Builders of light robot arms want a ready-to-bolt strain wave reducer unit, trade size 14, for a small joint.
They supply the motor; we supply the gearing and the support for the next link.

1. Volume: 4,000 units a year.
2. Ratio 100:1, turning endlessly both ways.
3. Output torque: 7.8 N m rated (8 kg at 100 mm), 28 N m at starts and stops, 54 N m momentarily in an emergency stop.
4. The unit alone carries the next link: 820 N side load with 41 N m of tilt.
5. Input speed: 3,000 rpm average, 7,500 rpm peak. The motor's 0.12 N m continuous must hold the rated output torque.
6. Lost motion at the output: 15 arc seconds at most.
7. Motor shaft: 8 mm, with a 3 mm DIN 6885 key, up to 0.1 mm off our axis. The motor's own bearings can take 100 N along the shaft.
8. Motor plate: centres on a 38 h7 spigot, 2 mm high. It closes the input side and brings a 48 x 2 mm O-ring that seals on our face.
9. Robot housing: 56 H7 bore. Everything on the output side of our mounting flange must pass through it. Six 4.5 mm holes and six M4 threads alternate on a 65 mm circle.
10. Next link: six M4 screws on a 23 mm circle, centred in an 11 H7 bore.
11. Overall length 48 mm at most; mass 600 g at most.
12. Used indoors in any attitude. No grease may reach the next link.
13. Works cost: 300 euros or less.
14. We are a precision machining firm with milling, turning, grinding, broaching, presswork and gear hobbing from module 0.3 up. Outside suppliers do heat treatment, casting, forging, laser cutting, plastics moulding and coating; bearings, seals and fasteners come from the trade.

---

## What the joint asks of the gear

The motor's 0.12 N m must hold 7.8 N m, which needs an efficiency of 7.8 / (0.12 × 100) = 65%. At that efficiency 54 N m at the output means 54 / 65 = 0.83 N m at the input, and I size the input coupling for it.

The side load of 820 N acts 50 mm from the bearing's plane to give 41 N m. The 56 mm housing bore and the 48 mm length are the tight limits.

## Layout inside a 56 mm bore

| Choice | Taken | Weighed against it | Why it loses |
|---|---|---|---|
| Flexible gear | Cup, floor screwed to the output | Hat, with its floor turned outward | The same 5.5 mm floor outside a 34.3 mm wall, plus M3 heads, reaches 56 mm and leaves no room for a fixed body |
| Link bearing | One row of crossed rollers | Two rows of balls, 7 mm each | 14 mm replaces 6.6 mm: the unit grows from 42.5 to 49.9 mm |
| Races | Ground into our own rings | Bought crossed roller bearing, 30 mm bore | It is 55 mm across and leaves a 0.5 mm wall |
| Cam drive | Floating cam on an Oldham coupling | Cam fixed to the hub | A shaft 0.1 mm off turns two lifts of 0.175 mm into 0.275 and 0.075 mm |
| Cam to cup | Flexible ball bearing | Sliding shoe | The cam's seat runs at 9.9 m/s at 7,500 rpm |
| Fixed gear | One steel piece with its flange | Steel tooth ring in an aluminium flange | It saves about 55 g that the limit doesn't ask for, and adds a joint that carries 54 N m |

The body is 55 mm across. Its eight M3 screws lie on a 49 mm circle, with 1.3 mm of wall from hole to outside and from hole to the 43 mm pocket, down to 0.8 mm at the pocket's tapered mouth. The flange is 73 mm: the 65 mm circle, a 7 mm screw head and 0.5 mm of rim each side.

## Teeth that must pass each other

The cup has 200 teeth and the ring 202, so one input turn sets the cup back by 2/200 of a turn. At size 14 that gives module 0.175 and pitch circles of 35 and 35.35 mm.

The cup opens as a cone. The lift is 0.18 mm at its mouth but about 0.125 mm at the inner end of the teeth. There, on the short axis, tips one module beyond the pitch circle would clash by 0.05 mm. Stubs of 0.6 module clear by 0.09 mm. Both gears have arc teeth with full round roots. The cup's teeth are 0.001 mm thicker than the ring's gaps, to leave no backlash.

Our hobs stop at module 0.3, so both gears are broached. A broach needs a constant section and a way out: the cup's wall lies inside its tooth roots, and the ring opens to 38 mm behind its teeth. Grinding 200 gaps after hardening would be a slow extra step, against the cost aim. Instead cups, rings and cams are gauged and paired by size class.

## A cup that bends twice a turn

- **Wall, 0.2 mm.** Shear at 54 N m is T / (2πr²t) = 54,000 / (2π × 17.06² × 0.2) = 148 MPa.
- **Floor, 0.25 mm.** It is weakest where the boss fillet ends, at 12.1 mm radius: 235 MPa by the same formula, against a shear yield of about 600 MPa at 40 HRC.
- **Rim under the teeth, 0.395 mm.** Bending gives E × t/2 × 3w/r² = 206,000 × 0.198 × 3 × 0.18 / 17.15² = 75 MPa, before the notch effect of the tooth roots.

Six M4 screws at 4.5 N m clamp about 5,600 N each. Friction carries 6 × 5,600 × 0.12 × 0.0085 = 34 N m, enough for 28 but not for 54. Counting on only 30 N m, three 2.5 mm dowels on a 16 mm circle take the other 24 N m at 1,000 N each, or 204 MPa in shear. They share only if tight, so cup and output ring are reamed together.

By the same friction sum the link's six M4 screws on 23 mm carry 46 N m, short of 54. That joint needs dowels or a friction shim, still to be agreed with the buyer.

## Carrying the link

Twenty-two 4 mm rollers lie crosswise in turn on a 35 mm circle. The equivalent static load is 820 + 2 × 41 / 0.035 = 3,160 N, against an estimated rating of 6.1 kN. The outer race is split to let the rollers in, and their size class sets the preload.

At the joint with the fixed gear the side load's lever is 60 mm, so the moment is 49 N m. The worst M3 screw sees 4 × 49 / (8 × 0.049) = 500 N, against about 3,300 N of clamp. Output torque doesn't pass through these screws.

## Input side

The cam has 0.2 mm of radial float on the hub. Each pair of coupling flanks has 0.015 mm of play at 10.3 mm radius. Two pairs give 600 arc seconds, or 6 at the output. With every flank at the end of its 0.004 mm band this becomes 12.4. At the other extreme a pair is 0.001 mm tight and needs another disc.

The motor's bearings centre the hub and take the gear's thrust, estimated at up to 77 N. The unit therefore needs no input bearings. A lip seal runs on the slow output ring, where its drag costs the motor about 1/65 as much. Two O-rings seal the body's joints.

## Materials and processes at 4,000 a year

| Piece | Material | Process |
|---|---|---|
| Circular spline | 42CrMo4, tempered | Turned, drilled, tapped, broached |
| Flexspline | 42CrMo4, 40 HRC | Turned, broached at a thick wall, hardened, ground thin |
| Output, outer and race rings | 100Cr6 | Turned, drilled, races induction hardened, ground |
| Roller spacer | PA6 | Moulded |
| Clamp plate | 42CrMo4 | Turned, drilled, hardened, ground |
| Input hub | C45 | Turned, keyway broached, slot hardened and ground |
| Oldham disc | 42CrMo4 | Turned, milled, hardened, lugs ground |
| Cam | 42CrMo4, tempered | Turned, oval milled, pocket flanks ground |
| Thrust washer | Spring steel | Laser cut, tumbled |

Rollers, wave bearing, lip seal, O-rings, circlip, dowels, screws, spring washers and grease are bought. The unit has no cables; the motor shaft fills its bore, so the robot's cables pass outside.

## Assembly and service

1. Race ring and output ring form a trough. Fill it with rollers and spacers, lower the outer ring on and close it with four sunk M2 screws. The bearing then stays shut whenever the gear comes off.
2. Press in the seal. Pin and screw the cup to the output ring it was reamed with; the clamp plate covers the dowels.
3. Fit the circular spline. The round cup's tips overlap the ring's by 0.035 mm, so spread the cup's mouth slightly oval from inside as the teeth reach it. Eight M3 screws close the joint.
4. Press the wave bearing on the cam with retaining compound. Stack disc, cam and washer on the hub, fit the circlip, grease, and turn the set into the cup.

The wave generator draws out again from the motor side.

## Check against the brief

| Target | Verdict |
|---|---|
| 4,000 a year | Suits the processes chosen; machine hours to be worked out |
| 100:1, endless | Met: 200 / (202 - 200), with no stops |
| 7.8, 28 and 54 N m | Static sums hold, except the link's screws at 54; tooth and cup fatigue to be tested |
| 820 N with 41 N m | Static sum holds on an estimated rating; to be tested |
| Speed; 0.12 N m input | To be tested |
| 15 arc seconds | Coupling 12.4 at worst; teeth, with 2.6 left, to be tested |
| 8 mm shaft, 0.1 mm off | Met: 8 H7 bore, 3 mm keyway, 0.2 mm of float |
| 100 N shaft thrust | Estimated 77 N; to be tested |
| Motor plate, housing and link interfaces | Met: 38 h7 spigot, 2 mm high, and a 1.5 mm deep O-ring groove for a flat plate; 56 h7 neck, six 4.5 mm holes and six M4 on 65 mm; six M4 on 23 mm, 11 H7 bore |
| 48 mm long | Met: 42.5 mm |
| 600 g | Estimated 520 to 545 g; to be weighed |
| No grease leak | To be tested in every attitude |
| 300 euros | Not costed, which must be done before release; served by broached teeth, a milled cam and a bought wave bearing |

Weak spots that stay open:

- The tooth crests are expected to bed in under load. If that opens play, thicker cup teeth must be paired.
- At the bearing's full static rating, the soft core under the races comes close to yield. The brief asks for 52% of that rating; if tests lower it, the case must be deeper.
- The gear can be driven backwards, so the robot's motor needs a brake, which the buyer must confirm.

design.py (build123d, millimetres) builds the pieces and their assembly, and ends with product, the parts list, where each made piece names the folder of its shop programs. Its other words: bodies: what moves as one, the first standing still; joins: how the copies of a body hold; joints: a tree, each at 0 in the pose drawn; flexible: thin and springy; couples: gears, screws, belts and cables; order: each copy with the way it comes from, and how far; show: about six seconds of the product at work; stands: false if it is held, hung or bolted down; mounted: what a wall, door or bench holds; part_of: the larger machine; yearly: how many are made in a year; spec: the ratings, loads, sizes and flows of such a product; tools: tool points with their payload; tolerances: datums, sizes and fits that matter, by piece.

FILE: design.py
"""Cup-type strain wave reducer unit, size 14, ratio 100, with a crossed roller output bearing."""
from math import atan, cos, degrees, hypot, pi, radians, sin, sqrt, tan

from build123d import *


EDGE = 0.3  # usual edge break and lead-in
SMALL_EDGE, FINE_EDGE = 0.2, 0.1
ROOT_R = 0.5  # inside corners of hardened rings
SLIP = 0.02  # clearance of a pilot, off the shaft
PITCH = {2: 0.4, 3: 0.5, 4: 0.7}  # ISO 261 coarse threads

# Gear: 200 teeth in 202, so a turn of the cam sets the cup back by 2 / 200 of a turn
CUP_TEETH, RING_TEETH = 200, 202
RATIO = (CUP_TEETH - RING_TEETH) / CUP_TEETH
MODULE = 0.175
WAVE = MODULE * (RING_TEETH - CUP_TEETH) / 2  # the cam's lift on its long axis
# Both gears have arc teeth: a round crest, a short steep flank under the pitch circle and a full round root
# The cup opens as a cone, with a lift of 0.18 at its mouth, 0.155 over the balls and 0.125 at the teeth's inner end. The flanks
# close at the mouth and the crests further in, up to 25 degrees from the long axis, so the teeth bear over their whole width.
PRESSURE_ANGLE, FLANK_H = 8, 0.2 * MODULE
ADDENDUM = 0.6 * MODULE  # stubs, whose tips pass each other between the two meshes
CUP_PRELOAD = 0.001  # the cup's teeth are so much thicker than the ring's gaps, and leave no backlash; cups, rings and cams are gauged and paired by size class
CUP_TIP_D = MODULE * CUP_TEETH + 2 * ADDENDUM
RING_TIP_D = MODULE * RING_TEETH - 2 * ADDENDUM

# Crossed roller bearing
RACE_PCD, ROLLERS, ROLLER_D, ROLLER_L = 35, 22, 4, 3.8
RACE_V = ROLLER_D / sqrt(2)  # half the diagonal of the square channel; sorted rollers fill it without play
RACE_GAP = 0.4  # from the pitch circle to each ring's land
RACE_HALF = RACE_V - RACE_GAP  # half the V's width at the lands
INNER_LAND_D, OUTER_LAND_D = RACE_PCD - 2 * RACE_GAP, RACE_PCD + 2 * RACE_GAP
INNER_APEX_D, OUTER_APEX_D = RACE_PCD - 2 * RACE_V, RACE_PCD + 2 * RACE_V
RELIEF_W, RELIEF_D = 0.8, 29  # run-out for the wheel at the root of the V
INNER_CASE, OUTER_CASE = 1, 0.9  # hardened depth of the races before grinding, which keeps the rollers' stress off the soft core
# A spacer nests on the common normal of its two rollers, whose axes are skew
ROLLER_SKEW = sin(pi / ROLLERS)
ROLLER_GAP = RACE_PCD * ROLLER_SKEW / hypot(1, ROLLER_SKEW) - ROLLER_D
SPACER_PCD, SPACER_TILT = RACE_PCD * cos(pi / ROLLERS) / (1 + ROLLER_SKEW ** 2), degrees(atan(ROLLER_SKEW))
SPACER_WEB = ROLLER_GAP - 0.02  # 0.44 of play in the whole set, for heat and swelling; the last spacer is picked to leave it
SPACER_D, SPACER_L, SPACER_HOLLOW_R, SPACER_HOLE = 2.9, 1.8, 2.2, 1.2

# Output ring, from the output face
OUT_H, OUT_SHOULDER, RACE_Z = 12.3, 5.7, 9
CENTRE_BORE_D, CENTRE_BORE_DEPTH = 11, 5  # 11 H7 centres the next link
OUT_THREAD, OUT_HOLES, OUT_PCD, OUT_THREAD_DEPTH = 4, 6, 23, 8  # size 14 output face: 6 x M4 on 23
CUP_PILOT_D, CUP_PILOT_H = 11, 3.6
UNDERCUT_R, UNDERCUT_W = 0.3, 1.2  # at the pilot's foot, so that the cup lies flat on its seat; as deep as its radius
CUP_SCREW, CUP_SCREW_L, CUP_SCREWS, CUP_PCD, CUP_THREAD_DEPTH, CUP_HOLE = 4, 10, 6, 17, 6.8, 4.3
STAGGER = 180 / CUP_SCREWS  # output threads and dowels lie between the cup screws
# The cup screws pass 30 to 40 N m by friction; the dowels take the rest of an emergency stop's 54, and are tight in both
# cup and ring, whose holes are reamed together
DOWEL_D, DOWEL_L, DOWEL_SEAT, CUP_DOWELS, CUP_DOWEL_PCD = 2.5, 6, 3, 3, 16
DOWEL_SEAT_D = DOWEL_D - 0.01  # driven in; the piece over each dowel keeps it captive
CUP_DOWEL_BAND = (-0.006, 0.012)  # on the seats in cup and output ring: none is larger than the smallest m6 pin
DOWEL_HOLE = DOWEL_D + 0.1  # in clamp plate and race ring, which a dowel only clocks
DRILL_PAST = 2.2  # pitches of drilled hole under a blind thread
REAM_PAST = 0.6  # drilled hole under a dowel

# Lip seal 30 x 38 x 4
SEAL_ID, SEAL_OD, SEAL_W, SEAL_WALL = 30, 38, 4, 0.8
SEAL_TIGHT, SEAL_LIP, SEAL_LIP_Z, SEAL_SPRING_D = 0.15, 0.15, 2.8, 1  # oversize of the rubber case; the lip's bite and place
SEAL_LEAD_L, SEAL_LEAD = 0.7, 0.3  # lead-in on the shaft: length, depth

# Outer ring, from the face under the screw heads
BODY_D, BODY_Z = 55, 5
BODY_L = 10.5  # to the seam with the race ring
BOSS_D, BOSS_H, SEAL_SEAT = 42.5, 4, 0.2
POCKET_D, POCKET_Z = 43, RACE_Z - BODY_Z  # takes the race ring's spigot, as does the spline's pocket
BODY_SCREW, BODY_SCREW_L, BODY_SCREWS, BODY_PCD, BODY_HOLE, BODY_PHASE = 3, 20, 8, 49, 3.4, 30
KNURLS, KNURL_L, KNURL_DEPTH = 32, 2, 0.12  # straight knurl on the body screws' heads
LOCK_ID, LOCK_OD, LOCK_T, LOCK_GAP = 3.1, 5.6, 1, 0.4  # DIN 7980 spring washer, pressed flat
BODY_THREAD_DEPTH = 6.5
BODY_DOWEL_ANGLE = BODY_PHASE + 180 / BODY_SCREWS
POCKET_LEAD_L, POCKET_LEAD = 0.8, 0.4  # lead-in for the O-ring: length, depth
# Sunk screws between the body screws keep the bearing shut and preloaded when it is off the gear
RACE_SCREW, RACE_SCREW_L, RACE_SCREWS, RACE_HOLE, RACE_SINK_D, RACE_SINK = 2, 10, 4, 2.4, 4.3, 3
RACE_SCREW_PHASE = BODY_DOWEL_ANGLE + 360 / BODY_SCREWS

# Race ring, from the rollers' plane: a collar between outer ring and spline, with a spigot into each
SEAM_Z, RACE_COLLAR_T, SPIGOT_L, SPIGOT_ROOT_R = BODY_L - POCKET_Z, 3.5, 4, 0.2
JOINT_Z = SEAM_Z + RACE_COLLAR_T
SPIGOT_GAP, RACE_RING_EDGE = 0.2, 0.4  # the spigots' ends stand clear, so that only the collar is clamped
RACE_LAND_Z = 3.3
ORING_ID, ORING_CORD, ORING_GROOVE_W, ORING_FROM_FACE = 41.5, 1, 1.5, 1.6
ORINGS_Z = (SEAM_Z - ORING_FROM_FACE, JOINT_Z + ORING_FROM_FACE)

# Circular spline, from its joint face with the race ring
FLANGE_D, FLANGE_T, FLANGE_EDGE = 73, 7, 0.4
FLANGE_PCD, FLANGE_HOLES, FLANGE_HOLE, FLANGE_THREAD = 65, 6, 4.5, 4
NECK_D, NECK_L = 56, 8  # 56 h7 centres the unit in the joint's housing
PILOT_D, PILOT_H = 38, 2  # 38 h7 centres the motor plate
PILOT_RELIEF_W, PILOT_RELIEF_DEPTH = 1, 0.3
GROOVE_ID, GROOVE_OD, GROOVE_DEPTH = 47.6, 53.4, 1.5  # squeezes the motor plate's O-ring, 48 x 2, by a quarter
FACE_Z = NECK_L + FLANGE_T
SPLINE_TOP = FACE_Z + PILOT_H
CUP_ROOM_D, RING_TEETH_W = 38, 7

# Flexspline, from the seat of its boss
CUP_L, CUP_WALL, DIAPHRAGM, CUP_CORNER = 23.5, 0.2, 0.25, 0.6
CUP_BOSS_D, CUP_BOSS_T, CUP_BOSS_FILLET = 23, 2.4, 0.6
CUP_TEETH_W, CUP_RUNOUT = 6.5, 1.5
PLATE_T, PLATE_EDGE_R, PLATE_PLAY = 2, 0.4, 0.1
PLATE_POCKET = DOWEL_L - DOWEL_SEAT - CUP_BOSS_T  # blind, over each dowel's end

# Flexible ball bearing, sizes when round; races, balls and cage are bought as one unit
WAVE_BORE, WAVE_OD, WAVE_W = 25.1, 33.9, 6.1
CUP_BORE, CAM_SEAT_D = WAVE_OD + 0.01, WAVE_BORE + 0.01  # it slips into the cup; the light press on the cam stretches its thin race by 80 MPa
WAVE_INNER_D, WAVE_OUTER_D = 26.4, 32.8  # the races' lands
BALL_D, BALLS, BALL_PCD, TRACK_R = 3.5, 21, 29.6, 1.76
CAGE_T, CAGE_Z, CAGE_H, CAGE_POCKET = 1.6, 0.2, 3.7, 3.6
GREASE_DEPTH, GREASE_CROWN = 1.9, 0.4

# Cam: an oval of four arcs, with the girth of the bearing's bore
OVAL_SHIFT = 2 * WAVE / (2 - sqrt(2))  # of each arc's centre from the axis
CAM_SHOULDER_D, CAM_SHOULDER_T = 26.2, 0.7
CAM_H = CAM_SHOULDER_T + WAVE_W
FLOAT = 0.2  # radial freedom of cam and disc on the hub

# Oldham coupling
DISC_D, DISC_T, LUG_D, LUG_H, SLOT_W = 23, 2.5, 21, 2, 4
LUG_PLAY, FLANK_BAND = 0.015, 0.004  # lugs, slot and pockets are ground, each flank to plus or minus the band, so that they slide with little backlash
LUG_W = SLOT_W - LUG_PLAY
CAM_POCKET_L, CAM_POCKET_DEPTH, CAM_POCKET_R = 23.4, 2.2, 1.1

# Input hub, from its inner end
HUB_D, HUB_L, HUB_EDGE = 16, 18.5, 0.4
HUB_BORE, HUB_BORE_EDGE = 8, 0.5  # 8 H7 for the motor shaft
KEY_W, KEY_TO = 3, 5.4  # DIN 6885 keyway for a 3 x 3 key
SET_THREAD, SET_FROM_END, SET_ANGLES = 3, 2.5, (30, 270)  # for the ISO 4026 set screws on the motor shaft
COLLAR_D, COLLAR_T, HUB_SLOT_DEPTH = 21, 2.5, 3.2  # the slot's round root lies beyond the collar, clear of the lugs
FLOAT_BORE = HUB_D + 2 * FLOAT
WASHER_OD, WASHER_ID, WASHER_T = 22, 16.2, 0.8
CLIP_GROOVE_D, CLIP_GROOVE_W = 15.2, 1.1  # DIN 471 for a 16 mm shaft
END_PLAY = 0.1  # with the groove's own, it keeps disc and cam free to float
CLIP_GROOVE_Z = COLLAR_T + DISC_T + CAM_H + WASHER_T + END_PLAY
CLIP_T, CLIP_BACK, CLIP_END = 1, 2.2, 1.1  # thickness; width at the back and beside the lugs
CLIP_LUG, CLIP_LUG_W, CLIP_LUG_R, CLIP_EYE, CLIP_SPREAD, CLIP_BLEND = 3.7, 3.6, 1.2, 1.7, 24, 1

# Places along the axis, from the output face, and angles as the unit lies
SPLINE_Z = RACE_Z + JOINT_Z
PLATE_Z = OUT_H + CUP_BOSS_T
WAVE_Z = OUT_H + CUP_L - WAVE_W
CAM_Z = WAVE_Z - CAM_SHOULDER_T
DISC_Z = CAM_Z - DISC_T
HUB_Z = DISC_Z - COLLAR_T
CAM_ANGLE, CLIP_ANGLE = 30, 75
OUT_ANGLE = RATIO * CAM_ANGLE  # the cup's teeth face the ring's gaps on the cam's long axis
AXIS_HEIGHT = FLANGE_D / 2

LOW = (Align.CENTER, Align.CENTER, Align.MIN)


def polar(r, angle):
    return r * cos(radians(angle)), r * sin(radians(angle))


def circle_of(pcd, count, start=0):
    return [polar(pcd / 2, start + 360 * k / count) for k in range(count)]


def chamfered(corners):
    """(diameter, z) points of a turned outline; a third number chamfers that corner."""
    points = []
    for k, (d, z, *size) in enumerate(corners):
        if not size:
            points.append((d, z))
            continue
        for d2, z2, *_ in (corners[k - 1], corners[(k + 1) % len(corners)]):
            share = size[0] / hypot((d2 - d) / 2, z2 - z)
            points.append((d + (d2 - d) * share, z + (z2 - z) * share))
    return points


def half_section(*corners, rounds=()):
    """Half the section of a turned piece, on XZ; rounds are (diameter, z, radius) of filleted corners."""
    with BuildSketch(Plane.XZ) as section:
        with BuildLine():
            Polyline([(d / 2, z) for d, z in chamfered(corners)], close=True)
        make_face()
        for d, z, radius in rounds:
            fillet(section.vertices().sort_by_distance((d / 2, z, 0))[0], radius)
    return section.sketch


def bored_hole(d, depth, drill=None, past=0, edge=SMALL_EDGE):
    """Cutter for a blind hole down from z = 0: countersink, full size to depth, then the drill and its point."""
    drill = drill or d
    floor = depth + past
    step = [(d, -depth), (drill, -depth)] if drill < d else []
    with BuildPart(mode=Mode.PRIVATE) as hole:
        revolve(half_section((0, 0), (d + 2 * edge, 0), (d, -edge), *step, (drill, -floor),
                             (0, -floor - drill / 2 / tan(radians(59)))), Axis.Z)
    return hole.part


def tapped_hole(size, depth):
    return bored_hole(size, depth, size - PITCH[size], DRILL_PAST * PITCH[size], edge=FINE_EDGE)


def through_hole(d, length, edge=FINE_EDGE):
    """Cutter for a hole up from z = 0, chamfered at both mouths."""
    with BuildPart(mode=Mode.PRIVATE) as hole:
        revolve(half_section((0, 0), (d + 2 * edge, 0), (d, edge), (d, length - edge), (d + 2 * edge, length), (0, length)), Axis.Z)
    return hole.part


def tooth_outline(teeth, way, thicker=0):
    """Face inside a gear's arc teeth, before their tips are turned flat. way 1: the cup, with a tooth on +X; -1: the ring, with a gap there."""
    pitch_r, pitch = MODULE * teeth / 2, pi * MODULE
    half = pitch / 4 + thicker / 2
    foot = half + FLANK_H * tan(radians(PRESSURE_ANGLE))
    bulge = tan(radians(45 - PRESSURE_ANGLE / 2))  # height over half width, of an arc that is tangent to both flanks

    def point(across, rise):
        return polar(pitch_r + way * rise, degrees((across + (1 - way) * pitch / 4) / pitch_r))

    with BuildLine(mode=Mode.PRIVATE) as tooth:
        ThreePointArc(point(-half, 0), point(0, half * bulge), point(half, 0))
        Line(point(half, 0), point(foot, -FLANK_H))
        ThreePointArc(point(foot, -FLANK_H), point(pitch / 2, -FLANK_H - (pitch / 2 - foot) * bulge), point(pitch - foot, -FLANK_H))
        Line(point(pitch - foot, -FLANK_H), point(pitch - half, 0))
    return Face(Wire([edge.rotate(Axis.Z, 360 * k / teeth) for k in range(teeth) for edge in tooth.edges()]))


def pocket_mouth(z, way):
    """Corners of the lead-in of a pocket that opens at z and goes in along way."""
    return [(POCKET_D + 2 * POCKET_LEAD, z), (POCKET_D, z + way * POCKET_LEAD_L)]


def oval_arcs():
    """The oval's four arcs: centre, radius beyond the round one, and the direction in which each starts."""
    return [(polar(way * OVAL_SHIFT, 90 * k), way * (WAVE - OVAL_SHIFT), 90 * k - 45) for k, way in enumerate((1, -1, 1, -1))]


def oval_ring(section):
    """A round ring's half section, carried round the oval."""
    with BuildPart(mode=Mode.PRIVATE) as ring:
        for centre, more, start in oval_arcs():
            revolve(Pos(*centre) * Rot(Z=start) * Pos(more, 0) * section, Axis((*centre, 0), (0, 0, 1)), 90)
    return ring.part


def ball_centres():
    """Evenly spaced by the cage, on the oval track."""
    centres = []
    for k in range(BALLS):
        angle = 360 * k / BALLS
        (x, y), more, _ = oval_arcs()[round(angle / 90) % 4]
        along = x * cos(radians(angle)) + y * sin(radians(angle))
        reach = along + sqrt((BALL_PCD / 2 + more) ** 2 - OVAL_SHIFT ** 2 + along ** 2)
        centres.append((*polar(reach, angle), WAVE_W / 2))
    return centres


FLANGE_PLAIN_AT = circle_of(FLANGE_PCD, FLANGE_HOLES)
FLANGE_TAPPED_AT = circle_of(FLANGE_PCD, FLANGE_HOLES, 180 / FLANGE_HOLES)
BODY_SCREWS_AT = circle_of(BODY_PCD, BODY_SCREWS, BODY_PHASE)
SPLINE_DOWEL_AT, BODY_DOWEL_AT = circle_of(BODY_PCD, 2, BODY_DOWEL_ANGLE)
RACE_SCREWS_AT = circle_of(BODY_PCD, RACE_SCREWS, RACE_SCREW_PHASE)
CUP_SCREWS_AT = circle_of(CUP_PCD, CUP_SCREWS)
CUP_DOWELS_AT = circle_of(CUP_DOWEL_PCD, CUP_DOWELS, STAGGER)
OUT_HOLES_AT = circle_of(OUT_PCD, OUT_HOLES, STAGGER)


def from_below(z, places):
    return [Location((x, y, z), (180, 0, 0)) for x, y in places]


def from_above(z, places):
    return [Location((x, y, z)) for x, y in places]


def make_circular_spline():
    """The fixed gear ring, in one piece with the mounting flange."""
    floor, teeth_z = SPIGOT_L + SPIGOT_GAP, SPLINE_TOP - RING_TEETH_W
    with BuildPart() as spline:
        revolve(half_section(
            (CUP_ROOM_D, floor, EDGE), (POCKET_D, floor), *pocket_mouth(0, 1)[::-1], (NECK_D, 0, EDGE), (NECK_D, NECK_L),
            (FLANGE_D, NECK_L, FLANGE_EDGE), (FLANGE_D, FACE_Z, FLANGE_EDGE), (PILOT_D, FACE_Z), (PILOT_D, SPLINE_TOP, EDGE),
            (RING_TIP_D, SPLINE_TOP, SMALL_EDGE), (RING_TIP_D, teeth_z), (CUP_ROOM_D, teeth_z - (CUP_ROOM_D - RING_TIP_D) / 2)), Axis.Z)
        # O-ring groove and pilot relief in the input face
        for inner, outer, depth in ((GROOVE_ID, GROOVE_OD, GROOVE_DEPTH), (PILOT_D, PILOT_D + 2 * PILOT_RELIEF_W, PILOT_RELIEF_DEPTH)):
            with BuildSketch(Plane.XY.offset(FACE_Z)):
                Circle(outer / 2)
                Circle(inner / 2, mode=Mode.SUBTRACT)
            extrude(amount=-depth, mode=Mode.SUBTRACT)
        rims = spline.edges().filter_by_position(Axis.Z, FACE_Z, FACE_Z).filter_by(lambda rim: round(2 * rim.radius, 1) in (GROOVE_ID, GROOVE_OD))
        chamfer(rims, SMALL_EDGE)
        # Mounting holes, plain and tapped in turn
        with Locations(from_above(NECK_L, FLANGE_PLAIN_AT)):
            add(through_hole(FLANGE_HOLE, FLANGE_T), mode=Mode.SUBTRACT)
        with Locations(from_above(NECK_L, FLANGE_TAPPED_AT)):
            add(through_hole(FLANGE_THREAD, FLANGE_T), mode=Mode.SUBTRACT)
        # Body screws and dowel
        with Locations(from_below(0, BODY_SCREWS_AT)):
            add(tapped_hole(BODY_SCREW, BODY_THREAD_DEPTH), mode=Mode.SUBTRACT)
        with Locations(from_below(0, [SPLINE_DOWEL_AT])):
            add(bored_hole(DOWEL_SEAT_D, DOWEL_SEAT, past=REAM_PAST), mode=Mode.SUBTRACT)
        # Internal teeth
        with BuildSketch():
            add(tooth_outline(RING_TEETH, -1))
        extrude(amount=SPLINE_TOP, mode=Mode.SUBTRACT)
    return spline.part


def make_flexspline():
    """In the unit the cup's teeth stand 0.2 deep in the ring's on the cam's long axis, and pass over them on the short one."""
    # Drawn round, as it is made: the oval that the wave bearing bends it to travels with the cam
    wall_d, floor = CUP_BORE + 2 * CUP_WALL, CUP_BOSS_T - DIAPHRAGM
    teeth_z = CUP_L - CUP_TEETH_W
    with BuildPart() as cup:
        revolve(half_section(
            (CUP_PILOT_D, 0, EDGE), (CUP_BOSS_D, 0, SMALL_EDGE), (CUP_BOSS_D, floor), (wall_d, floor),
            (wall_d, teeth_z - CUP_RUNOUT), (CUP_TIP_D, teeth_z), (CUP_TIP_D, CUP_L, SMALL_EDGE),
            (CUP_BORE, CUP_L, FINE_EDGE), (CUP_BORE, CUP_BOSS_T), (CUP_PILOT_D, CUP_BOSS_T),
            rounds=[(CUP_BOSS_D, floor, CUP_BOSS_FILLET), (wall_d, floor, CUP_CORNER + CUP_WALL), (CUP_BORE, CUP_BOSS_T, CUP_CORNER)]), Axis.Z)
        with BuildSketch():
            with Locations(CUP_SCREWS_AT):
                Circle(CUP_HOLE / 2)
        extrude(amount=CUP_BOSS_T, mode=Mode.SUBTRACT)
        with Locations(from_above(CUP_BOSS_T, CUP_DOWELS_AT)):
            add(bored_hole(DOWEL_SEAT_D, CUP_BOSS_T), mode=Mode.SUBTRACT)
        # External teeth, which run out over the ramp; too fine for a hob, so pot broached
        with BuildSketch(Plane.XY.offset(teeth_z - CUP_RUNOUT)):
            Circle(CUP_ROOM_D / 2)
            add(tooth_outline(CUP_TEETH, 1, CUP_PRELOAD), mode=Mode.SUBTRACT)
        extrude(amount=CUP_RUNOUT + CUP_TEETH_W, mode=Mode.SUBTRACT)
    return cup.part


def make_output_ring():
    """Output flange and inner race, with the seal's land and the cup's seat."""
    pilot, relief_lip = CUP_PILOT_D - SLIP, INNER_APEX_D + RELIEF_W
    neck = pilot - 2 * UNDERCUT_R
    with BuildPart() as ring:
        revolve(half_section(
            (0, CENTRE_BORE_DEPTH), (CENTRE_BORE_D, CENTRE_BORE_DEPTH), (CENTRE_BORE_D, 0, EDGE),
            (SEAL_ID - 2 * SEAL_LEAD, 0), (SEAL_ID, SEAL_LEAD_L), (SEAL_ID, OUT_SHOULDER), (INNER_LAND_D, OUT_SHOULDER, SMALL_EDGE),
            (INNER_LAND_D, RACE_Z - RACE_HALF), (relief_lip, RACE_Z - RELIEF_W / 2), (RELIEF_D, RACE_Z - RELIEF_W / 2),
            (RELIEF_D, RACE_Z + RELIEF_W / 2), (relief_lip, RACE_Z + RELIEF_W / 2), (INNER_LAND_D, RACE_Z + RACE_HALF),
            (INNER_LAND_D, OUT_H, SMALL_EDGE), (neck, OUT_H), (neck, OUT_H + UNDERCUT_W / 3), (pilot, OUT_H + UNDERCUT_W),
            (pilot, OUT_H + CUP_PILOT_H, EDGE), (0, OUT_H + CUP_PILOT_H),
            rounds=[(SEAL_ID, OUT_SHOULDER, ROOT_R), (CENTRE_BORE_D, CENTRE_BORE_DEPTH, ROOT_R), (neck, OUT_H, UNDERCUT_R)]), Axis.Z)
        with Locations(from_below(0, OUT_HOLES_AT)):
            add(tapped_hole(OUT_THREAD, OUT_THREAD_DEPTH), mode=Mode.SUBTRACT)
        with Locations(from_above(OUT_H, CUP_SCREWS_AT)):
            add(tapped_hole(CUP_SCREW, CUP_THREAD_DEPTH), mode=Mode.SUBTRACT)
        with Locations(from_above(OUT_H, CUP_DOWELS_AT)):
            add(bored_hole(DOWEL_SEAT_D, DOWEL_SEAT, past=REAM_PAST), mode=Mode.SUBTRACT)
    return ring.part


def make_outer_ring():
    """The body: seal bore, one half of the outer race, and the pocket for the other half."""
    with BuildPart() as ring:
        revolve(half_section(
            (SEAL_OD, -BOSS_H, EDGE), (BOSS_D, -BOSS_H, EDGE), (BOSS_D, 0), (BODY_D, 0, EDGE), (BODY_D, BODY_L, EDGE),
            *pocket_mouth(BODY_L, -1), (POCKET_D, POCKET_Z), (OUTER_APEX_D, POCKET_Z),
            (OUTER_LAND_D, POCKET_Z - RACE_HALF), (OUTER_LAND_D, SEAL_SEAT), (SEAL_OD, SEAL_SEAT),
            rounds=[(BOSS_D, 0, ROOT_R), (SEAL_OD, SEAL_SEAT, ROOT_R)]), Axis.Z)
        with Locations(BODY_SCREWS_AT):
            add(through_hole(BODY_HOLE, BODY_L), mode=Mode.SUBTRACT)
        with Locations(from_above(BODY_L, [BODY_DOWEL_AT])):
            add(bored_hole(DOWEL_SEAT_D, DOWEL_SEAT, past=REAM_PAST), mode=Mode.SUBTRACT)
        with Locations(from_below(0, RACE_SCREWS_AT)):
            CounterBoreHole(RACE_HOLE / 2, RACE_SINK_D / 2, RACE_SINK, BODY_L)
    return ring.part


def make_race_ring():
    """The second half of the outer race. Race and seam face are ground in one holding; the rollers' size class sets the preload."""
    spigot, top = POCKET_D - SLIP, JOINT_Z + SPIGOT_L
    with BuildPart() as ring:
        revolve(half_section(
            (OUTER_APEX_D - 2 * SPIGOT_GAP, SPIGOT_GAP), (spigot, SPIGOT_GAP, RACE_RING_EDGE), (spigot, SEAM_Z),
            (BODY_D, SEAM_Z, EDGE), (BODY_D, JOINT_Z, EDGE), (spigot, JOINT_Z), (spigot, top, RACE_RING_EDGE), (CUP_ROOM_D, top, EDGE),
            (CUP_ROOM_D, RACE_LAND_Z + (CUP_ROOM_D - OUTER_LAND_D) / 2), (OUTER_LAND_D, RACE_LAND_Z), (OUTER_LAND_D, RACE_HALF),
            rounds=[(spigot, SEAM_Z, SPIGOT_ROOT_R), (spigot, JOINT_Z, SPIGOT_ROOT_R)]), Axis.Z)
        # O-ring grooves
        with BuildSketch(*[Plane.XY.offset(z) for z in ORINGS_Z]):
            Circle(BODY_D / 2)
            Circle(ORING_ID / 2, mode=Mode.SUBTRACT)
        extrude(amount=ORING_GROOVE_W / 2, both=True, mode=Mode.SUBTRACT)
        for d, places in ((BODY_HOLE, BODY_SCREWS_AT), (RACE_SCREW, RACE_SCREWS_AT), (DOWEL_HOLE, [SPLINE_DOWEL_AT, BODY_DOWEL_AT])):
            with Locations(from_above(SEAM_Z, places)):
                add(through_hole(d, RACE_COLLAR_T), mode=Mode.SUBTRACT)
    return ring.part


def make_roller():
    with BuildPart() as roller:
        Cylinder(ROLLER_D / 2, ROLLER_L)
        chamfer(roller.edges().filter_by(GeomType.CIRCLE), SMALL_EDGE)
    return roller.part


def make_roller_spacer():
    """Hollowed crosswise for its two rollers, with a hole for grease."""
    hollow_z = SPACER_WEB / 2 + SPACER_HOLLOW_R
    with BuildPart() as spacer:
        Cylinder(SPACER_D / 2, SPACER_L)
        with Locations(Location((0, 0, hollow_z), (90, 0, 0)), Location((0, 0, -hollow_z), (0, 90, 0))):
            Cylinder(SPACER_HOLLOW_R, 2 * SPACER_D, mode=Mode.SUBTRACT)
        Hole(SPACER_HOLE / 2)
    return spacer.part


def make_clamp_plate():
    """Spreads the screws' load over the cup's boss; its rounded edge spares the diaphragm."""
    bore = CUP_PILOT_D + PLATE_PLAY
    with BuildPart() as plate:
        revolve(half_section((bore, 0, SMALL_EDGE), (CUP_BOSS_D, 0), (CUP_BOSS_D, PLATE_T), (bore, PLATE_T),
                             rounds=[(CUP_BOSS_D, 0, PLATE_EDGE_R)]), Axis.Z)
        with Locations(CUP_SCREWS_AT):
            Hole(CUP_HOLE / 2)
        with Locations(from_below(0, CUP_DOWELS_AT)):
            add(bored_hole(DOWEL_HOLE, PLATE_POCKET, edge=FINE_EDGE), mode=Mode.SUBTRACT)
    return plate.part


def make_input_hub():
    groove_top = CLIP_GROOVE_Z + CLIP_GROOVE_W
    with BuildPart() as hub:
        revolve(half_section(
            (HUB_BORE, 0, EDGE), (COLLAR_D, 0, EDGE), (COLLAR_D, COLLAR_T, SMALL_EDGE), (HUB_D, COLLAR_T),
            (HUB_D, CLIP_GROOVE_Z), (CLIP_GROOVE_D, CLIP_GROOVE_Z), (CLIP_GROOVE_D, groove_top), (HUB_D, groove_top),
            (HUB_D, HUB_L, HUB_EDGE), (HUB_BORE, HUB_L, HUB_BORE_EDGE)), Axis.Z)
        # Keyway
        Box(KEY_W, KEY_TO, HUB_L, align=(Align.CENTER, Align.MIN, Align.MIN), mode=Mode.SUBTRACT)
        # Slot for the disc's lower lugs
        with BuildSketch(Plane.XZ):
            RectangleRounded(SLOT_W, 2 * HUB_SLOT_DEPTH, ROOT_R)
        extrude(amount=COLLAR_D, both=True, mode=Mode.SUBTRACT)
        # Set screw holes
        for angle in SET_ANGLES:
            with BuildSketch(Plane((0, 0, HUB_L - SET_FROM_END), z_dir=(*polar(1, angle), 0))):
                Circle(SET_THREAD / 2)
            extrude(amount=HUB_D, mode=Mode.SUBTRACT)
    return hub.part


def make_oldham_disc():
    """Lugs along Y below, for the hub, and along X above, for the cam."""
    with BuildPart() as disc:
        revolve(half_section((FLOAT_BORE, 0), (DISC_D, 0, SMALL_EDGE), (DISC_D, DISC_T, SMALL_EDGE), (FLOAT_BORE, DISC_T)), Axis.Z)
        for z, turn in ((-LUG_H, 90), (DISC_T, 0)):
            with BuildSketch(Plane.XY.offset(z)):
                Circle(LUG_D / 2)
                Circle(FLOAT_BORE / 2, mode=Mode.SUBTRACT)
                Rectangle(DISC_D, LUG_W, rotation=turn, mode=Mode.INTERSECT)
            extrude(amount=LUG_H)
    return disc.part


def make_cam():
    """Long axis along X."""
    seat = CAM_SEAT_D
    with BuildPart() as cam:
        revolve(half_section((FLOAT_BORE, 0, EDGE), (CAM_SHOULDER_D, 0, SMALL_EDGE), (CAM_SHOULDER_D, CAM_H), (FLOAT_BORE, CAM_H, EDGE)), Axis.Z)
        # The oval seat is finish milled in tempered steel, not ground
        add(oval_ring(half_section((seat, CAM_SHOULDER_T), (WAVE_OD, CAM_SHOULDER_T), (WAVE_OD, CAM_H),
                                   (seat - 2 * EDGE, CAM_H), (seat, CAM_H - EDGE))), mode=Mode.SUBTRACT)
        # Pockets for the disc's upper lugs
        with BuildSketch():
            RectangleRounded(CAM_POCKET_L, SLOT_W, CAM_POCKET_R)
        extrude(amount=CAM_POCKET_DEPTH, mode=Mode.SUBTRACT)
    return cam.part


def make_thrust_washer():
    with BuildPart() as washer:
        Cylinder(WASHER_OD / 2, WASHER_T, align=LOW)
        Hole(WASHER_ID / 2)
    return washer.part


def make_circlip():
    """DIN 471 16 x 1, as it sits in its groove, open toward +X."""
    inner = CLIP_GROOVE_D / 2
    with BuildPart() as clip:
        with BuildSketch() as clip_face:
            with Locations((-(CLIP_BACK - CLIP_END) / 2, 0)):
                Circle(inner + (CLIP_BACK + CLIP_END) / 2)
            Polygon((0, 0), polar(HUB_D, -CLIP_SPREAD), polar(HUB_D, CLIP_SPREAD), align=None, mode=Mode.SUBTRACT)
            with PolarLocations(inner, 2, -CLIP_SPREAD, 4 * CLIP_SPREAD):
                RectangleRounded(2 * CLIP_LUG, CLIP_LUG_W, CLIP_LUG_R)
            # Blends from the lugs into the ring
            fillet([clip_face.vertices().sort_by_distance(polar(inner + CLIP_END, way * (CLIP_SPREAD + degrees(CLIP_LUG_W / 2 / inner))))[0]
                    for way in (1, -1)], CLIP_BLEND)
            with PolarLocations(inner + CLIP_LUG / 2, 2, -CLIP_SPREAD, 4 * CLIP_SPREAD):
                Circle(CLIP_EYE / 2, mode=Mode.SUBTRACT)
            Circle(inner, mode=Mode.SUBTRACT)
        extrude(amount=CLIP_T)
    return clip.part


def race_section(seat_d, land_d):
    """Half section of a race of the wave bearing, with its ball track."""
    with BuildSketch(Plane.XZ) as section:
        corners = chamfered([(seat_d, 0, SMALL_EDGE), (land_d, 0), (land_d, WAVE_W), (seat_d, WAVE_W, SMALL_EDGE)])
        Polygon(*[(d / 2, z) for d, z in corners], align=None)
        with Locations((BALL_PCD / 2, WAVE_W / 2)):
            Circle(TRACK_R, mode=Mode.SUBTRACT)
    return section.sketch


def make_wave_inner_race():
    """Oval, as it sits on the cam."""
    return oval_ring(race_section(WAVE_BORE, WAVE_INNER_D))


def make_wave_outer_race():
    """Turns with the cup."""
    # Drawn round like the cup, so the balls stand in it on the long axis where they really bend it
    with BuildPart() as race:
        revolve(race_section(WAVE_OD, WAVE_OUTER_D), Axis.Z)
    return race.part


def make_wave_ball():
    with BuildPart() as ball:
        Sphere(BALL_D / 2)
    return ball.part


def make_wave_cage():
    """A crown, whose prongs snap over the balls from the cup's side."""
    with BuildPart() as cage:
        with BuildSketch(Plane.XY.offset(CAGE_Z)):
            Circle(BALL_PCD / 2 + CAGE_T / 2)
            Circle(BALL_PCD / 2 - CAGE_T / 2, mode=Mode.SUBTRACT)
        extrude(amount=CAGE_H)
        with Locations((0, 0, WAVE_W / 2)), PolarLocations(BALL_PCD / 2, BALLS):
            Cylinder(CAGE_POCKET / 2, 2 * CAGE_T, rotation=(0, 90, 0), mode=Mode.SUBTRACT)
    return cage.part


def make_grease():
    """The bead that fills the wave bearing above its cage."""
    low, high = WAVE_W - GREASE_DEPTH, WAVE_W - GREASE_CROWN
    inner, outer = WAVE_INNER_D / 2 - WAVE, WAVE_OUTER_D / 2
    with BuildSketch(Plane.XZ) as bead:
        with BuildLine():
            Polyline((inner, high), (inner, low), (outer, low), (outer, high))
            ThreePointArc((outer, high), ((inner + outer) / 2, WAVE_W), (inner, high))
        make_face()
    with BuildPart() as grease:
        revolve(bead.sketch, Axis.Z)
        add(oval_ring(half_section((HUB_D, 0), (WAVE_INNER_D + SLIP, 0), (WAVE_INNER_D + SLIP, WAVE_W), (HUB_D, WAVE_W))), mode=Mode.SUBTRACT)
        with Locations(ball_centres()):
            Sphere(TRACK_R, mode=Mode.SUBTRACT)
    return grease.part


def make_lip_seal():
    """Closed toward the output; the sprung lip faces the grease and is drawn as it presses."""
    case, heel, tip = SEAL_OD + SEAL_TIGHT, SEAL_ID + 2 * EDGE, SEAL_W - 2 * EDGE
    wall = 2 * SEAL_WALL
    with BuildPart() as seal:
        revolve(half_section(
            (heel, 0), (case, 0, SMALL_EDGE), (case, SEAL_W, ROOT_R), (SEAL_OD - wall, SEAL_W), (SEAL_OD - wall, SEAL_WALL),
            (heel + wall, SEAL_WALL), (SEAL_ID + wall, tip), (heel, tip), (SEAL_ID - 2 * SEAL_LIP, SEAL_LIP_Z), (heel + EDGE, SEAL_WALL)), Axis.Z)
        # Garter spring
        with Locations((0, 0, SEAL_LIP_Z)):
            Torus((heel + wall) / 2, SEAL_SPRING_D / 2)
    return seal.part


def make_o_ring():
    with BuildPart() as ring:
        Torus((ORING_ID + ORING_CORD) / 2, ORING_CORD / 2)
    return ring.part


def make_cap_screw(size, length, knurled=False):
    """ISO 4762."""
    head, key = {2: (3.8, 1.5), 3: (5.5, 2.5), 4: (7, 3)}[size]
    with BuildPart() as screw:
        revolve(half_section((0, -length), (size, -length, 0.12 * size), (size, 0), (head, 0), (head, size, 0.1 * size), (0, size)), Axis.Z)
        with BuildSketch(Plane.XY.offset(size)):
            RegularPolygon(key / 2, 6, major_radius=False)
        extrude(amount=-0.55 * size, mode=Mode.SUBTRACT)
        if knurled:
            with BuildSketch(Plane.XY.offset(size)):
                with PolarLocations(head / 2, KNURLS):
                    RegularPolygon(KNURL_DEPTH, 4)
            extrude(amount=-KNURL_L, mode=Mode.SUBTRACT)
    return screw.part


def make_lock_washer():
    with BuildPart() as washer:
        Cylinder(LOCK_OD / 2, LOCK_T, align=LOW)
        Hole(LOCK_ID / 2)
        Box(LOCK_OD, LOCK_GAP, LOCK_T, align=(Align.MIN, Align.CENTER, Align.MIN), mode=Mode.SUBTRACT)
    return washer.part


def make_dowel():
    """ISO 8734, hardened."""
    with BuildPart() as dowel:
        Cylinder(DOWEL_D / 2, DOWEL_L, align=LOW)
        chamfer(dowel.edges().filter_by(GeomType.CIRCLE), 0.1 * DOWEL_D)
    return dowel.part


def at(z, turn=0):
    """A place on the unit's axis, which lies level with the input toward -Y."""
    return Location((0, 0, AXIS_HEIGHT), (90, 0, 0)) * Pos(0, 0, z) * Rot(Z=turn)


def on_axis(z):
    return [0, -z, AXIS_HEIGHT]


def roller_place(k):
    return at(RACE_Z, 360 * k / ROLLERS) * Pos(RACE_PCD / 2, 0) * Rot(Y=45 if k % 2 else 135)


def spacer_place(k):
    """Between rollers k and k + 1."""
    hand = 1 if k % 2 else -1
    return at(RACE_Z, 360 * (k + 0.5) / ROLLERS) * Pos(SPACER_PCD / 2, 0) * Rot(X=90 + hand * SPACER_TILT) * Rot(Z=-hand * 45)


def open_side(k):
    """The way out of the channel at roller k's place while the outer ring is off."""
    return Plane(at(0, 360 * k / ROLLERS) * Rot(Y=135)).z_dir


def spacer_way(k):
    """From its place: off the roller that lies across the open side, then out."""
    along = Plane(at(0, 360 * (k + 0.5) / ROLLERS)).y_dir
    return [list(along if k % 2 else -along), list(8 * open_side(k + 0.5))]

if __name__ == "__main__":
    roller, spacer, ball, dowel = make_roller(), make_roller_spacer(), make_wave_ball(), make_dowel()
    body_screw, cup_screw = make_cap_screw(BODY_SCREW, BODY_SCREW_L, knurled=True), make_cap_screw(CUP_SCREW, CUP_SCREW_L)
    race_screw, o_ring = make_cap_screw(RACE_SCREW, RACE_SCREW_L), make_o_ring()
    lock_washer, wave = make_lock_washer(), at(WAVE_Z, CAM_ANGLE)
    assembly = Compound(children=[
        at(SPLINE_Z) * make_circular_spline(),  # Circular spline-1
        at(BODY_Z) * make_outer_ring(),  # Outer ring-1
        at(RACE_Z) * make_race_ring(),  # Race ring-1
        *[at(BODY_Z) * place * race_screw for place in from_below(RACE_SINK, RACE_SCREWS_AT)],  # Race screw
        *[at(RACE_Z + z) * o_ring for z in ORINGS_Z],  # O-ring
        at(BODY_Z + SEAL_SEAT - SEAL_W) * make_lip_seal(),  # Lip seal-1
        *[at(BODY_Z) * place * lock_washer for place in from_below(0, BODY_SCREWS_AT)],  # Lock washer
        *[at(BODY_Z) * place * body_screw for place in from_below(-LOCK_T, BODY_SCREWS_AT)],  # Body screw
        *[roller_place(k) * roller for k in range(ROLLERS)],  # Roller
        *[spacer_place(k) * spacer for k in range(ROLLERS)],  # Roller spacer
        at(0, OUT_ANGLE) * make_output_ring(),  # Output ring-1
        at(OUT_H, OUT_ANGLE) * make_flexspline(),  # Flexspline-1
        at(PLATE_Z, OUT_ANGLE) * make_clamp_plate(),  # Clamp plate-1
        *[at(PLATE_Z + PLATE_T, OUT_ANGLE) * Pos(*xy) * cup_screw for xy in CUP_SCREWS_AT],  # Cup screw
        *[at(OUT_H - DOWEL_SEAT, OUT_ANGLE) * Pos(*xy) * dowel for xy in CUP_DOWELS_AT],  # Dowel
        at(SPLINE_Z + DOWEL_SEAT - DOWEL_L) * Pos(*SPLINE_DOWEL_AT) * dowel,  # Dowel-4
        at(BODY_Z + BODY_L - DOWEL_SEAT) * Pos(*BODY_DOWEL_AT) * dowel,  # Dowel-5
        at(HUB_Z, CAM_ANGLE) * make_input_hub(),  # Input hub-1
        at(DISC_Z, CAM_ANGLE) * make_oldham_disc(),  # Oldham disc-1
        at(CAM_Z, CAM_ANGLE) * make_cam(),  # Cam-1
        at(CAM_Z + CAM_H) * make_thrust_washer(),  # Thrust washer-1
        at(HUB_Z + CLIP_GROOVE_Z + (CLIP_GROOVE_W - CLIP_T) / 2, CLIP_ANGLE) * make_circlip(),  # Circlip-1
        wave * make_wave_inner_race(),  # Wave bearing inner race-1
        wave * make_wave_outer_race(),  # Wave bearing outer race-1
        wave * make_wave_cage(),  # Wave bearing cage-1
        *[wave * Pos(*centre) * ball for centre in ball_centres()],  # Wave bearing ball
        wave * make_grease(),  # Grease-1
    ])


def copies(name, count):
    return [f"{name}-{k + 1}" for k in range(count)]


def made(folder, material, finish="bright steel", **more):
    return {"folder": folder, "material": material, "finish": finish, **more}


def flanks(width, z, turn):
    """The four sliding flanks of a pair of lugs or of their slot, which lies at that angle from X."""
    along = (FLOAT_BORE + LUG_D) / 4
    points = [Vector(way * along, side * width / 2, z).rotate(Axis.Z, turn) for way in (1, -1) for side in (1, -1)]
    return [{"at": [round(v, 4) for v in point], "place": FLANK_BAND} for point in points]


def dowel_seats(z):
    return [{"at": [round(x, 4), round(y, 4), z], "size": list(CUP_DOWEL_BAND)} for x, y in CUP_DOWELS_AT]


def fit(d, z, band):
    """A pilot or bore on the axis that the robot's parts centre on, to ISO 286."""
    return {"at": [d / 2, 0, z], "size": band}


INPUT_SIDE, OUTPUT_SIDE = [0, -1, 0], [0, 1, 0]
WAVE_BEARING = "flexible ball bearing 25.1 x 33.9 x 6.1, greased"
ON_THE_CAM = ["Wave bearing inner race-1", "Wave bearing cage-1", *copies("Wave bearing ball", BALLS), "Grease-1"]

product = {
    "name": "Strain wave reducer unit, size 14, ratio 100",
    "yearly": 4000,
    "part_of": "robot joint",
    "stands": False,
    "mounted": ["Circular spline-1"],
    "pieces": {
        "Circular spline": made("circular_spline", "alloy steel 42CrMo4"),
        "Flexspline": made("flexspline", "alloy steel 42CrMo4", flexible=True),
        "Output ring": made("output_ring", "bearing steel 100Cr6"),
        "Outer ring": made("outer_ring", "bearing steel 100Cr6"),
        "Race ring": made("race_ring", "bearing steel 100Cr6"),
        "Roller spacer": made("roller_spacer", "PA6", "white plastic"),
        "Clamp plate": made("clamp_plate", "alloy steel 42CrMo4"),
        "Input hub": made("input_hub", "steel C45"),
        "Oldham disc": made("oldham_disc", "alloy steel 42CrMo4"),
        "Cam": made("cam", "alloy steel 42CrMo4"),
        "Thrust washer": made("thrust_washer", "spring steel"),
        "Roller": {"bought": "cylindrical roller 4 x 3.8 for crossed roller bearings, sorted", "material": "bearing steel 100Cr6", "finish": "steel"},
        "Wave bearing inner race": {"bought": WAVE_BEARING, "material": "bearing steel 100Cr6", "finish": "steel"},
        "Wave bearing outer race": {"bought": WAVE_BEARING, "material": "bearing steel 100Cr6", "finish": "steel"},
        "Wave bearing ball": {"bought": WAVE_BEARING, "material": "bearing steel 100Cr6", "finish": "steel"},
        "Wave bearing cage": {"bought": WAVE_BEARING, "material": "PA6-GF30", "finish": "beige plastic"},
        # Lithium grease, dosed in at assembly on balls, teeth, coupling and rollers; only this bead is drawn, as part of the bearing
        "Grease": {"bought": WAVE_BEARING, "material": "grease", "finish": "#f2ee2e plastic", "grams": 0.3},
        "Circlip": {"bought": "circlip DIN 471 16 x 1", "material": "spring steel", "finish": "grey steel", "flexible": True},
        "Lip seal": {"bought": "radial shaft seal 30 x 38 x 4 NBR", "material": "rubber NBR", "finish": "black rubber", "grams": 2.5},
        "O-ring": {"bought": f"ORING {ORING_ID}x{ORING_CORD}", "material": "rubber NBR"},
        # All screws are class 12.9: M2 at 0.5 N m, M3 at 2.0 N m, M4 at 4.5 N m
        "Body screw": {"bought": f"ISO4762 M{BODY_SCREW}x{BODY_SCREW_L}", "finish": "zinc steel"},
        "Race screw": {"bought": f"ISO4762 M{RACE_SCREW}x{RACE_SCREW_L}", "finish": "blackened steel"},
        "Lock washer": {"bought": "spring washer DIN 7980 M3", "material": "spring steel", "finish": "zinc steel"},
        "Cup screw": {"bought": f"ISO4762 M{CUP_SCREW}x{CUP_SCREW_L}", "finish": "blackened steel"},
        "Dowel": {"bought": f"hardened dowel pin ISO 8734 {DOWEL_D} x {DOWEL_L}", "material": "bearing steel 100Cr6", "finish": "steel"},
    },
    "bodies": {
        "housing": ["Circular spline-1", "Outer ring-1", "Race ring-1"],
        "output": ["Output ring-1", "Flexspline-1", "Wave bearing outer race-1", "Clamp plate-1", *copies("Cup screw", CUP_SCREWS), *copies("Dowel", CUP_DOWELS)],
        "wave generator": ["Input hub-1", "Oldham disc-1", "Cam-1", "Thrust washer-1", "Circlip-1", *ON_THE_CAM],
    },
    "joins": [
        ["Wave bearing inner race-1", "Cam-1", "press"],
        ["Wave bearing inner race-1", "Cam-1", "glue"],  # anaerobic retaining compound: when the load drives, the gear's thrust draws the race off its shoulder
        ["Lip seal-1", "Outer ring-1", "press"],
        *[[dowel, piece, "press"] for dowel in copies("Dowel", CUP_DOWELS) for piece in ("Output ring-1", "Flexspline-1")],
        ["Dowel-4", "Circular spline-1", "press"],
        ["Dowel-5", "Outer ring-1", "press"],
        *[[screw, "Output ring-1", "glue"] for screw in copies("Cup screw", CUP_SCREWS)],  # thread locker
        ["Circlip-1", "Input hub-1", "snap"],  # opened with pliers and let into its groove
    ],
    "joints": [
        {"name": "input", "type": "hinge", "on": "housing", "moves": "wave generator", "at": on_axis(WAVE_Z + WAVE_W / 2), "axis": INPUT_SIDE},
        {"name": "output", "type": "hinge", "on": "housing", "moves": "output", "at": on_axis(RACE_Z), "axis": INPUT_SIDE},
    ],
    # The cam drives the cup by bending it into the fixed ring: 100 turns in give one turn out, backwards
    "couples": [{"follows": "output", "drive": "input", "ratio": RATIO, "between": ["Flexspline-1", "Cam-1"]}],
    # Motor, brake, encoder and their supply belong to the robot: the unit has no drives and no cables
    "order": [
        # The bearing is filled output face up: a stepped nest holds both rings, whose flanks form a trough that the rollers lie in
        {"put": ["Race ring-1"]},
        {"put": ["O-ring-1"], "from": OUTPUT_SIDE, "travel": 8},
        {"put": ["Output ring-1"], "from": OUTPUT_SIDE, "travel": 10},
        *[{"put": [f"Roller-{k + 1}"], "from": list(open_side(k)), "travel": 8} for k in range(1, ROLLERS, 2)],
        *[{"put": [f"Roller spacer-{k + 1}"], "path": spacer_way(k)} for k in range(ROLLERS)],
        *[{"put": [f"Roller-{k + 1}"], "from": list(open_side(k)), "travel": 8} for k in range(0, ROLLERS, 2)],
        {"group": "outer ring", "steps": [
            {"put": ["Outer ring-1"]},
            {"put": ["Dowel-5"], "from": INPUT_SIDE, "travel": 10}]},
        {"put": ["@outer ring"], "from": OUTPUT_SIDE, "travel": 22},
        {"put": copies("Race screw", RACE_SCREWS), "from": OUTPUT_SIDE, "travel": 18},
        # Now it is shut, and is checked for drag and run-out
        {"put": ["Lip seal-1"], "from": OUTPUT_SIDE, "travel": 10},
        {"put": ["O-ring-2"], "from": INPUT_SIDE, "travel": 8},
        {"put": ["Flexspline-1"], "from": INPUT_SIDE, "travel": 12},
        {"put": copies("Dowel", CUP_DOWELS), "from": INPUT_SIDE, "travel": 28},
        {"put": ["Clamp plate-1"], "from": INPUT_SIDE, "travel": 25},
        {"put": copies("Cup screw", CUP_SCREWS), "from": INPUT_SIDE, "travel": 32},
        {"group": "spline", "steps": [
            {"put": ["Circular spline-1"]},
            {"put": ["Dowel-4"], "from": OUTPUT_SIDE, "travel": 10}]},
        {"put": ["@spline"], "from": INPUT_SIDE, "travel": 28},
        *[{"group": f"screw {k + 1}", "steps": [{"put": [screw]}, {"put": [washer], "from": INPUT_SIDE, "travel": 22}]}
          for k, (screw, washer) in enumerate(zip(copies("Body screw", BODY_SCREWS), copies("Lock washer", BODY_SCREWS)))],
        *[{"put": [f"@screw {k + 1}"], "from": OUTPUT_SIDE, "travel": 26} for k in range(BODY_SCREWS)],
        {"group": "cam", "steps": [
            {"put": ["Cam-1"]},
            {"put": [*ON_THE_CAM, "Wave bearing outer race-1"], "from": INPUT_SIDE, "travel": 10}]},
        {"group": "wave generator", "steps": [
            {"put": ["Input hub-1"]},
            {"put": ["Oldham disc-1"], "from": INPUT_SIDE, "travel": 22},
            {"put": ["@cam"], "from": INPUT_SIDE, "travel": 18},
            {"put": ["Thrust washer-1"], "from": INPUT_SIDE, "travel": 10},
            {"put": ["Circlip-1"], "from": INPUT_SIDE, "travel": 10}]},
        {"put": ["@wave generator"], "from": INPUT_SIDE, "travel": 16},  # it is turned as it goes in
    ],
    "tolerances": {
        "Circular spline": {"features": [fit(PILOT_D, FACE_Z + PILOT_H / 2, "h7"), fit(NECK_D, NECK_L / 2, "h7")]},
        "Input hub": {"features": [*flanks(SLOT_W, COLLAR_T / 2, 90), fit(HUB_BORE, HUB_L / 2, "H7")]},
        "Oldham disc": {"features": flanks(LUG_W, -LUG_H / 2, 90) + flanks(LUG_W, DISC_T + LUG_H / 2, 0)},
        "Cam": {"features": flanks(SLOT_W, LUG_H / 2, 0)},
        "Flexspline": {"features": dowel_seats(CUP_BOSS_T / 2)},
        "Output ring": {"features": [*dowel_seats(OUT_H - DOWEL_SEAT / 2), fit(CENTRE_BORE_D, CENTRE_BORE_DEPTH / 2, "H7")]},
        "together": [["Flexspline", "Output ring"]],
    },
    "show": [{"move": {"input": 360}, "seconds": 2}, {"move": {"input": 18000}, "seconds": 4, "steady": True}],
    "tools": [{"on": "Output ring-1", "at": on_axis(0), "payload_kg": 8}],  # it is rated in torque: 7.8 N m, or this mass at 100 mm
    "spec": {
        "grams": 520,
        "size": [FLANGE_D, HUB_Z + HUB_L, FLANGE_D],
        "mates": [["Circular spline-1", f"PCD {FLANGE_PCD}"], ["Output ring-1", f"PCD {OUT_PCD}"]],
        "work": [{"drive": "input", "by": "motor", "out": "output", "travel": 3.6, "newtons": 7800, "rated": 120}],  # the robot's motor, at 65% efficiency
        "loads": [
            {"joint": "output", "newton_metres": 54},  # momentary; 28 at starts and stops
            {"on": "Output ring-1", "newtons": 820, "way": [0, 0, -1], "at": on_axis(RACE_Z - 50)},  # the bearing's 41 N m of tilt
        ],
    },
}
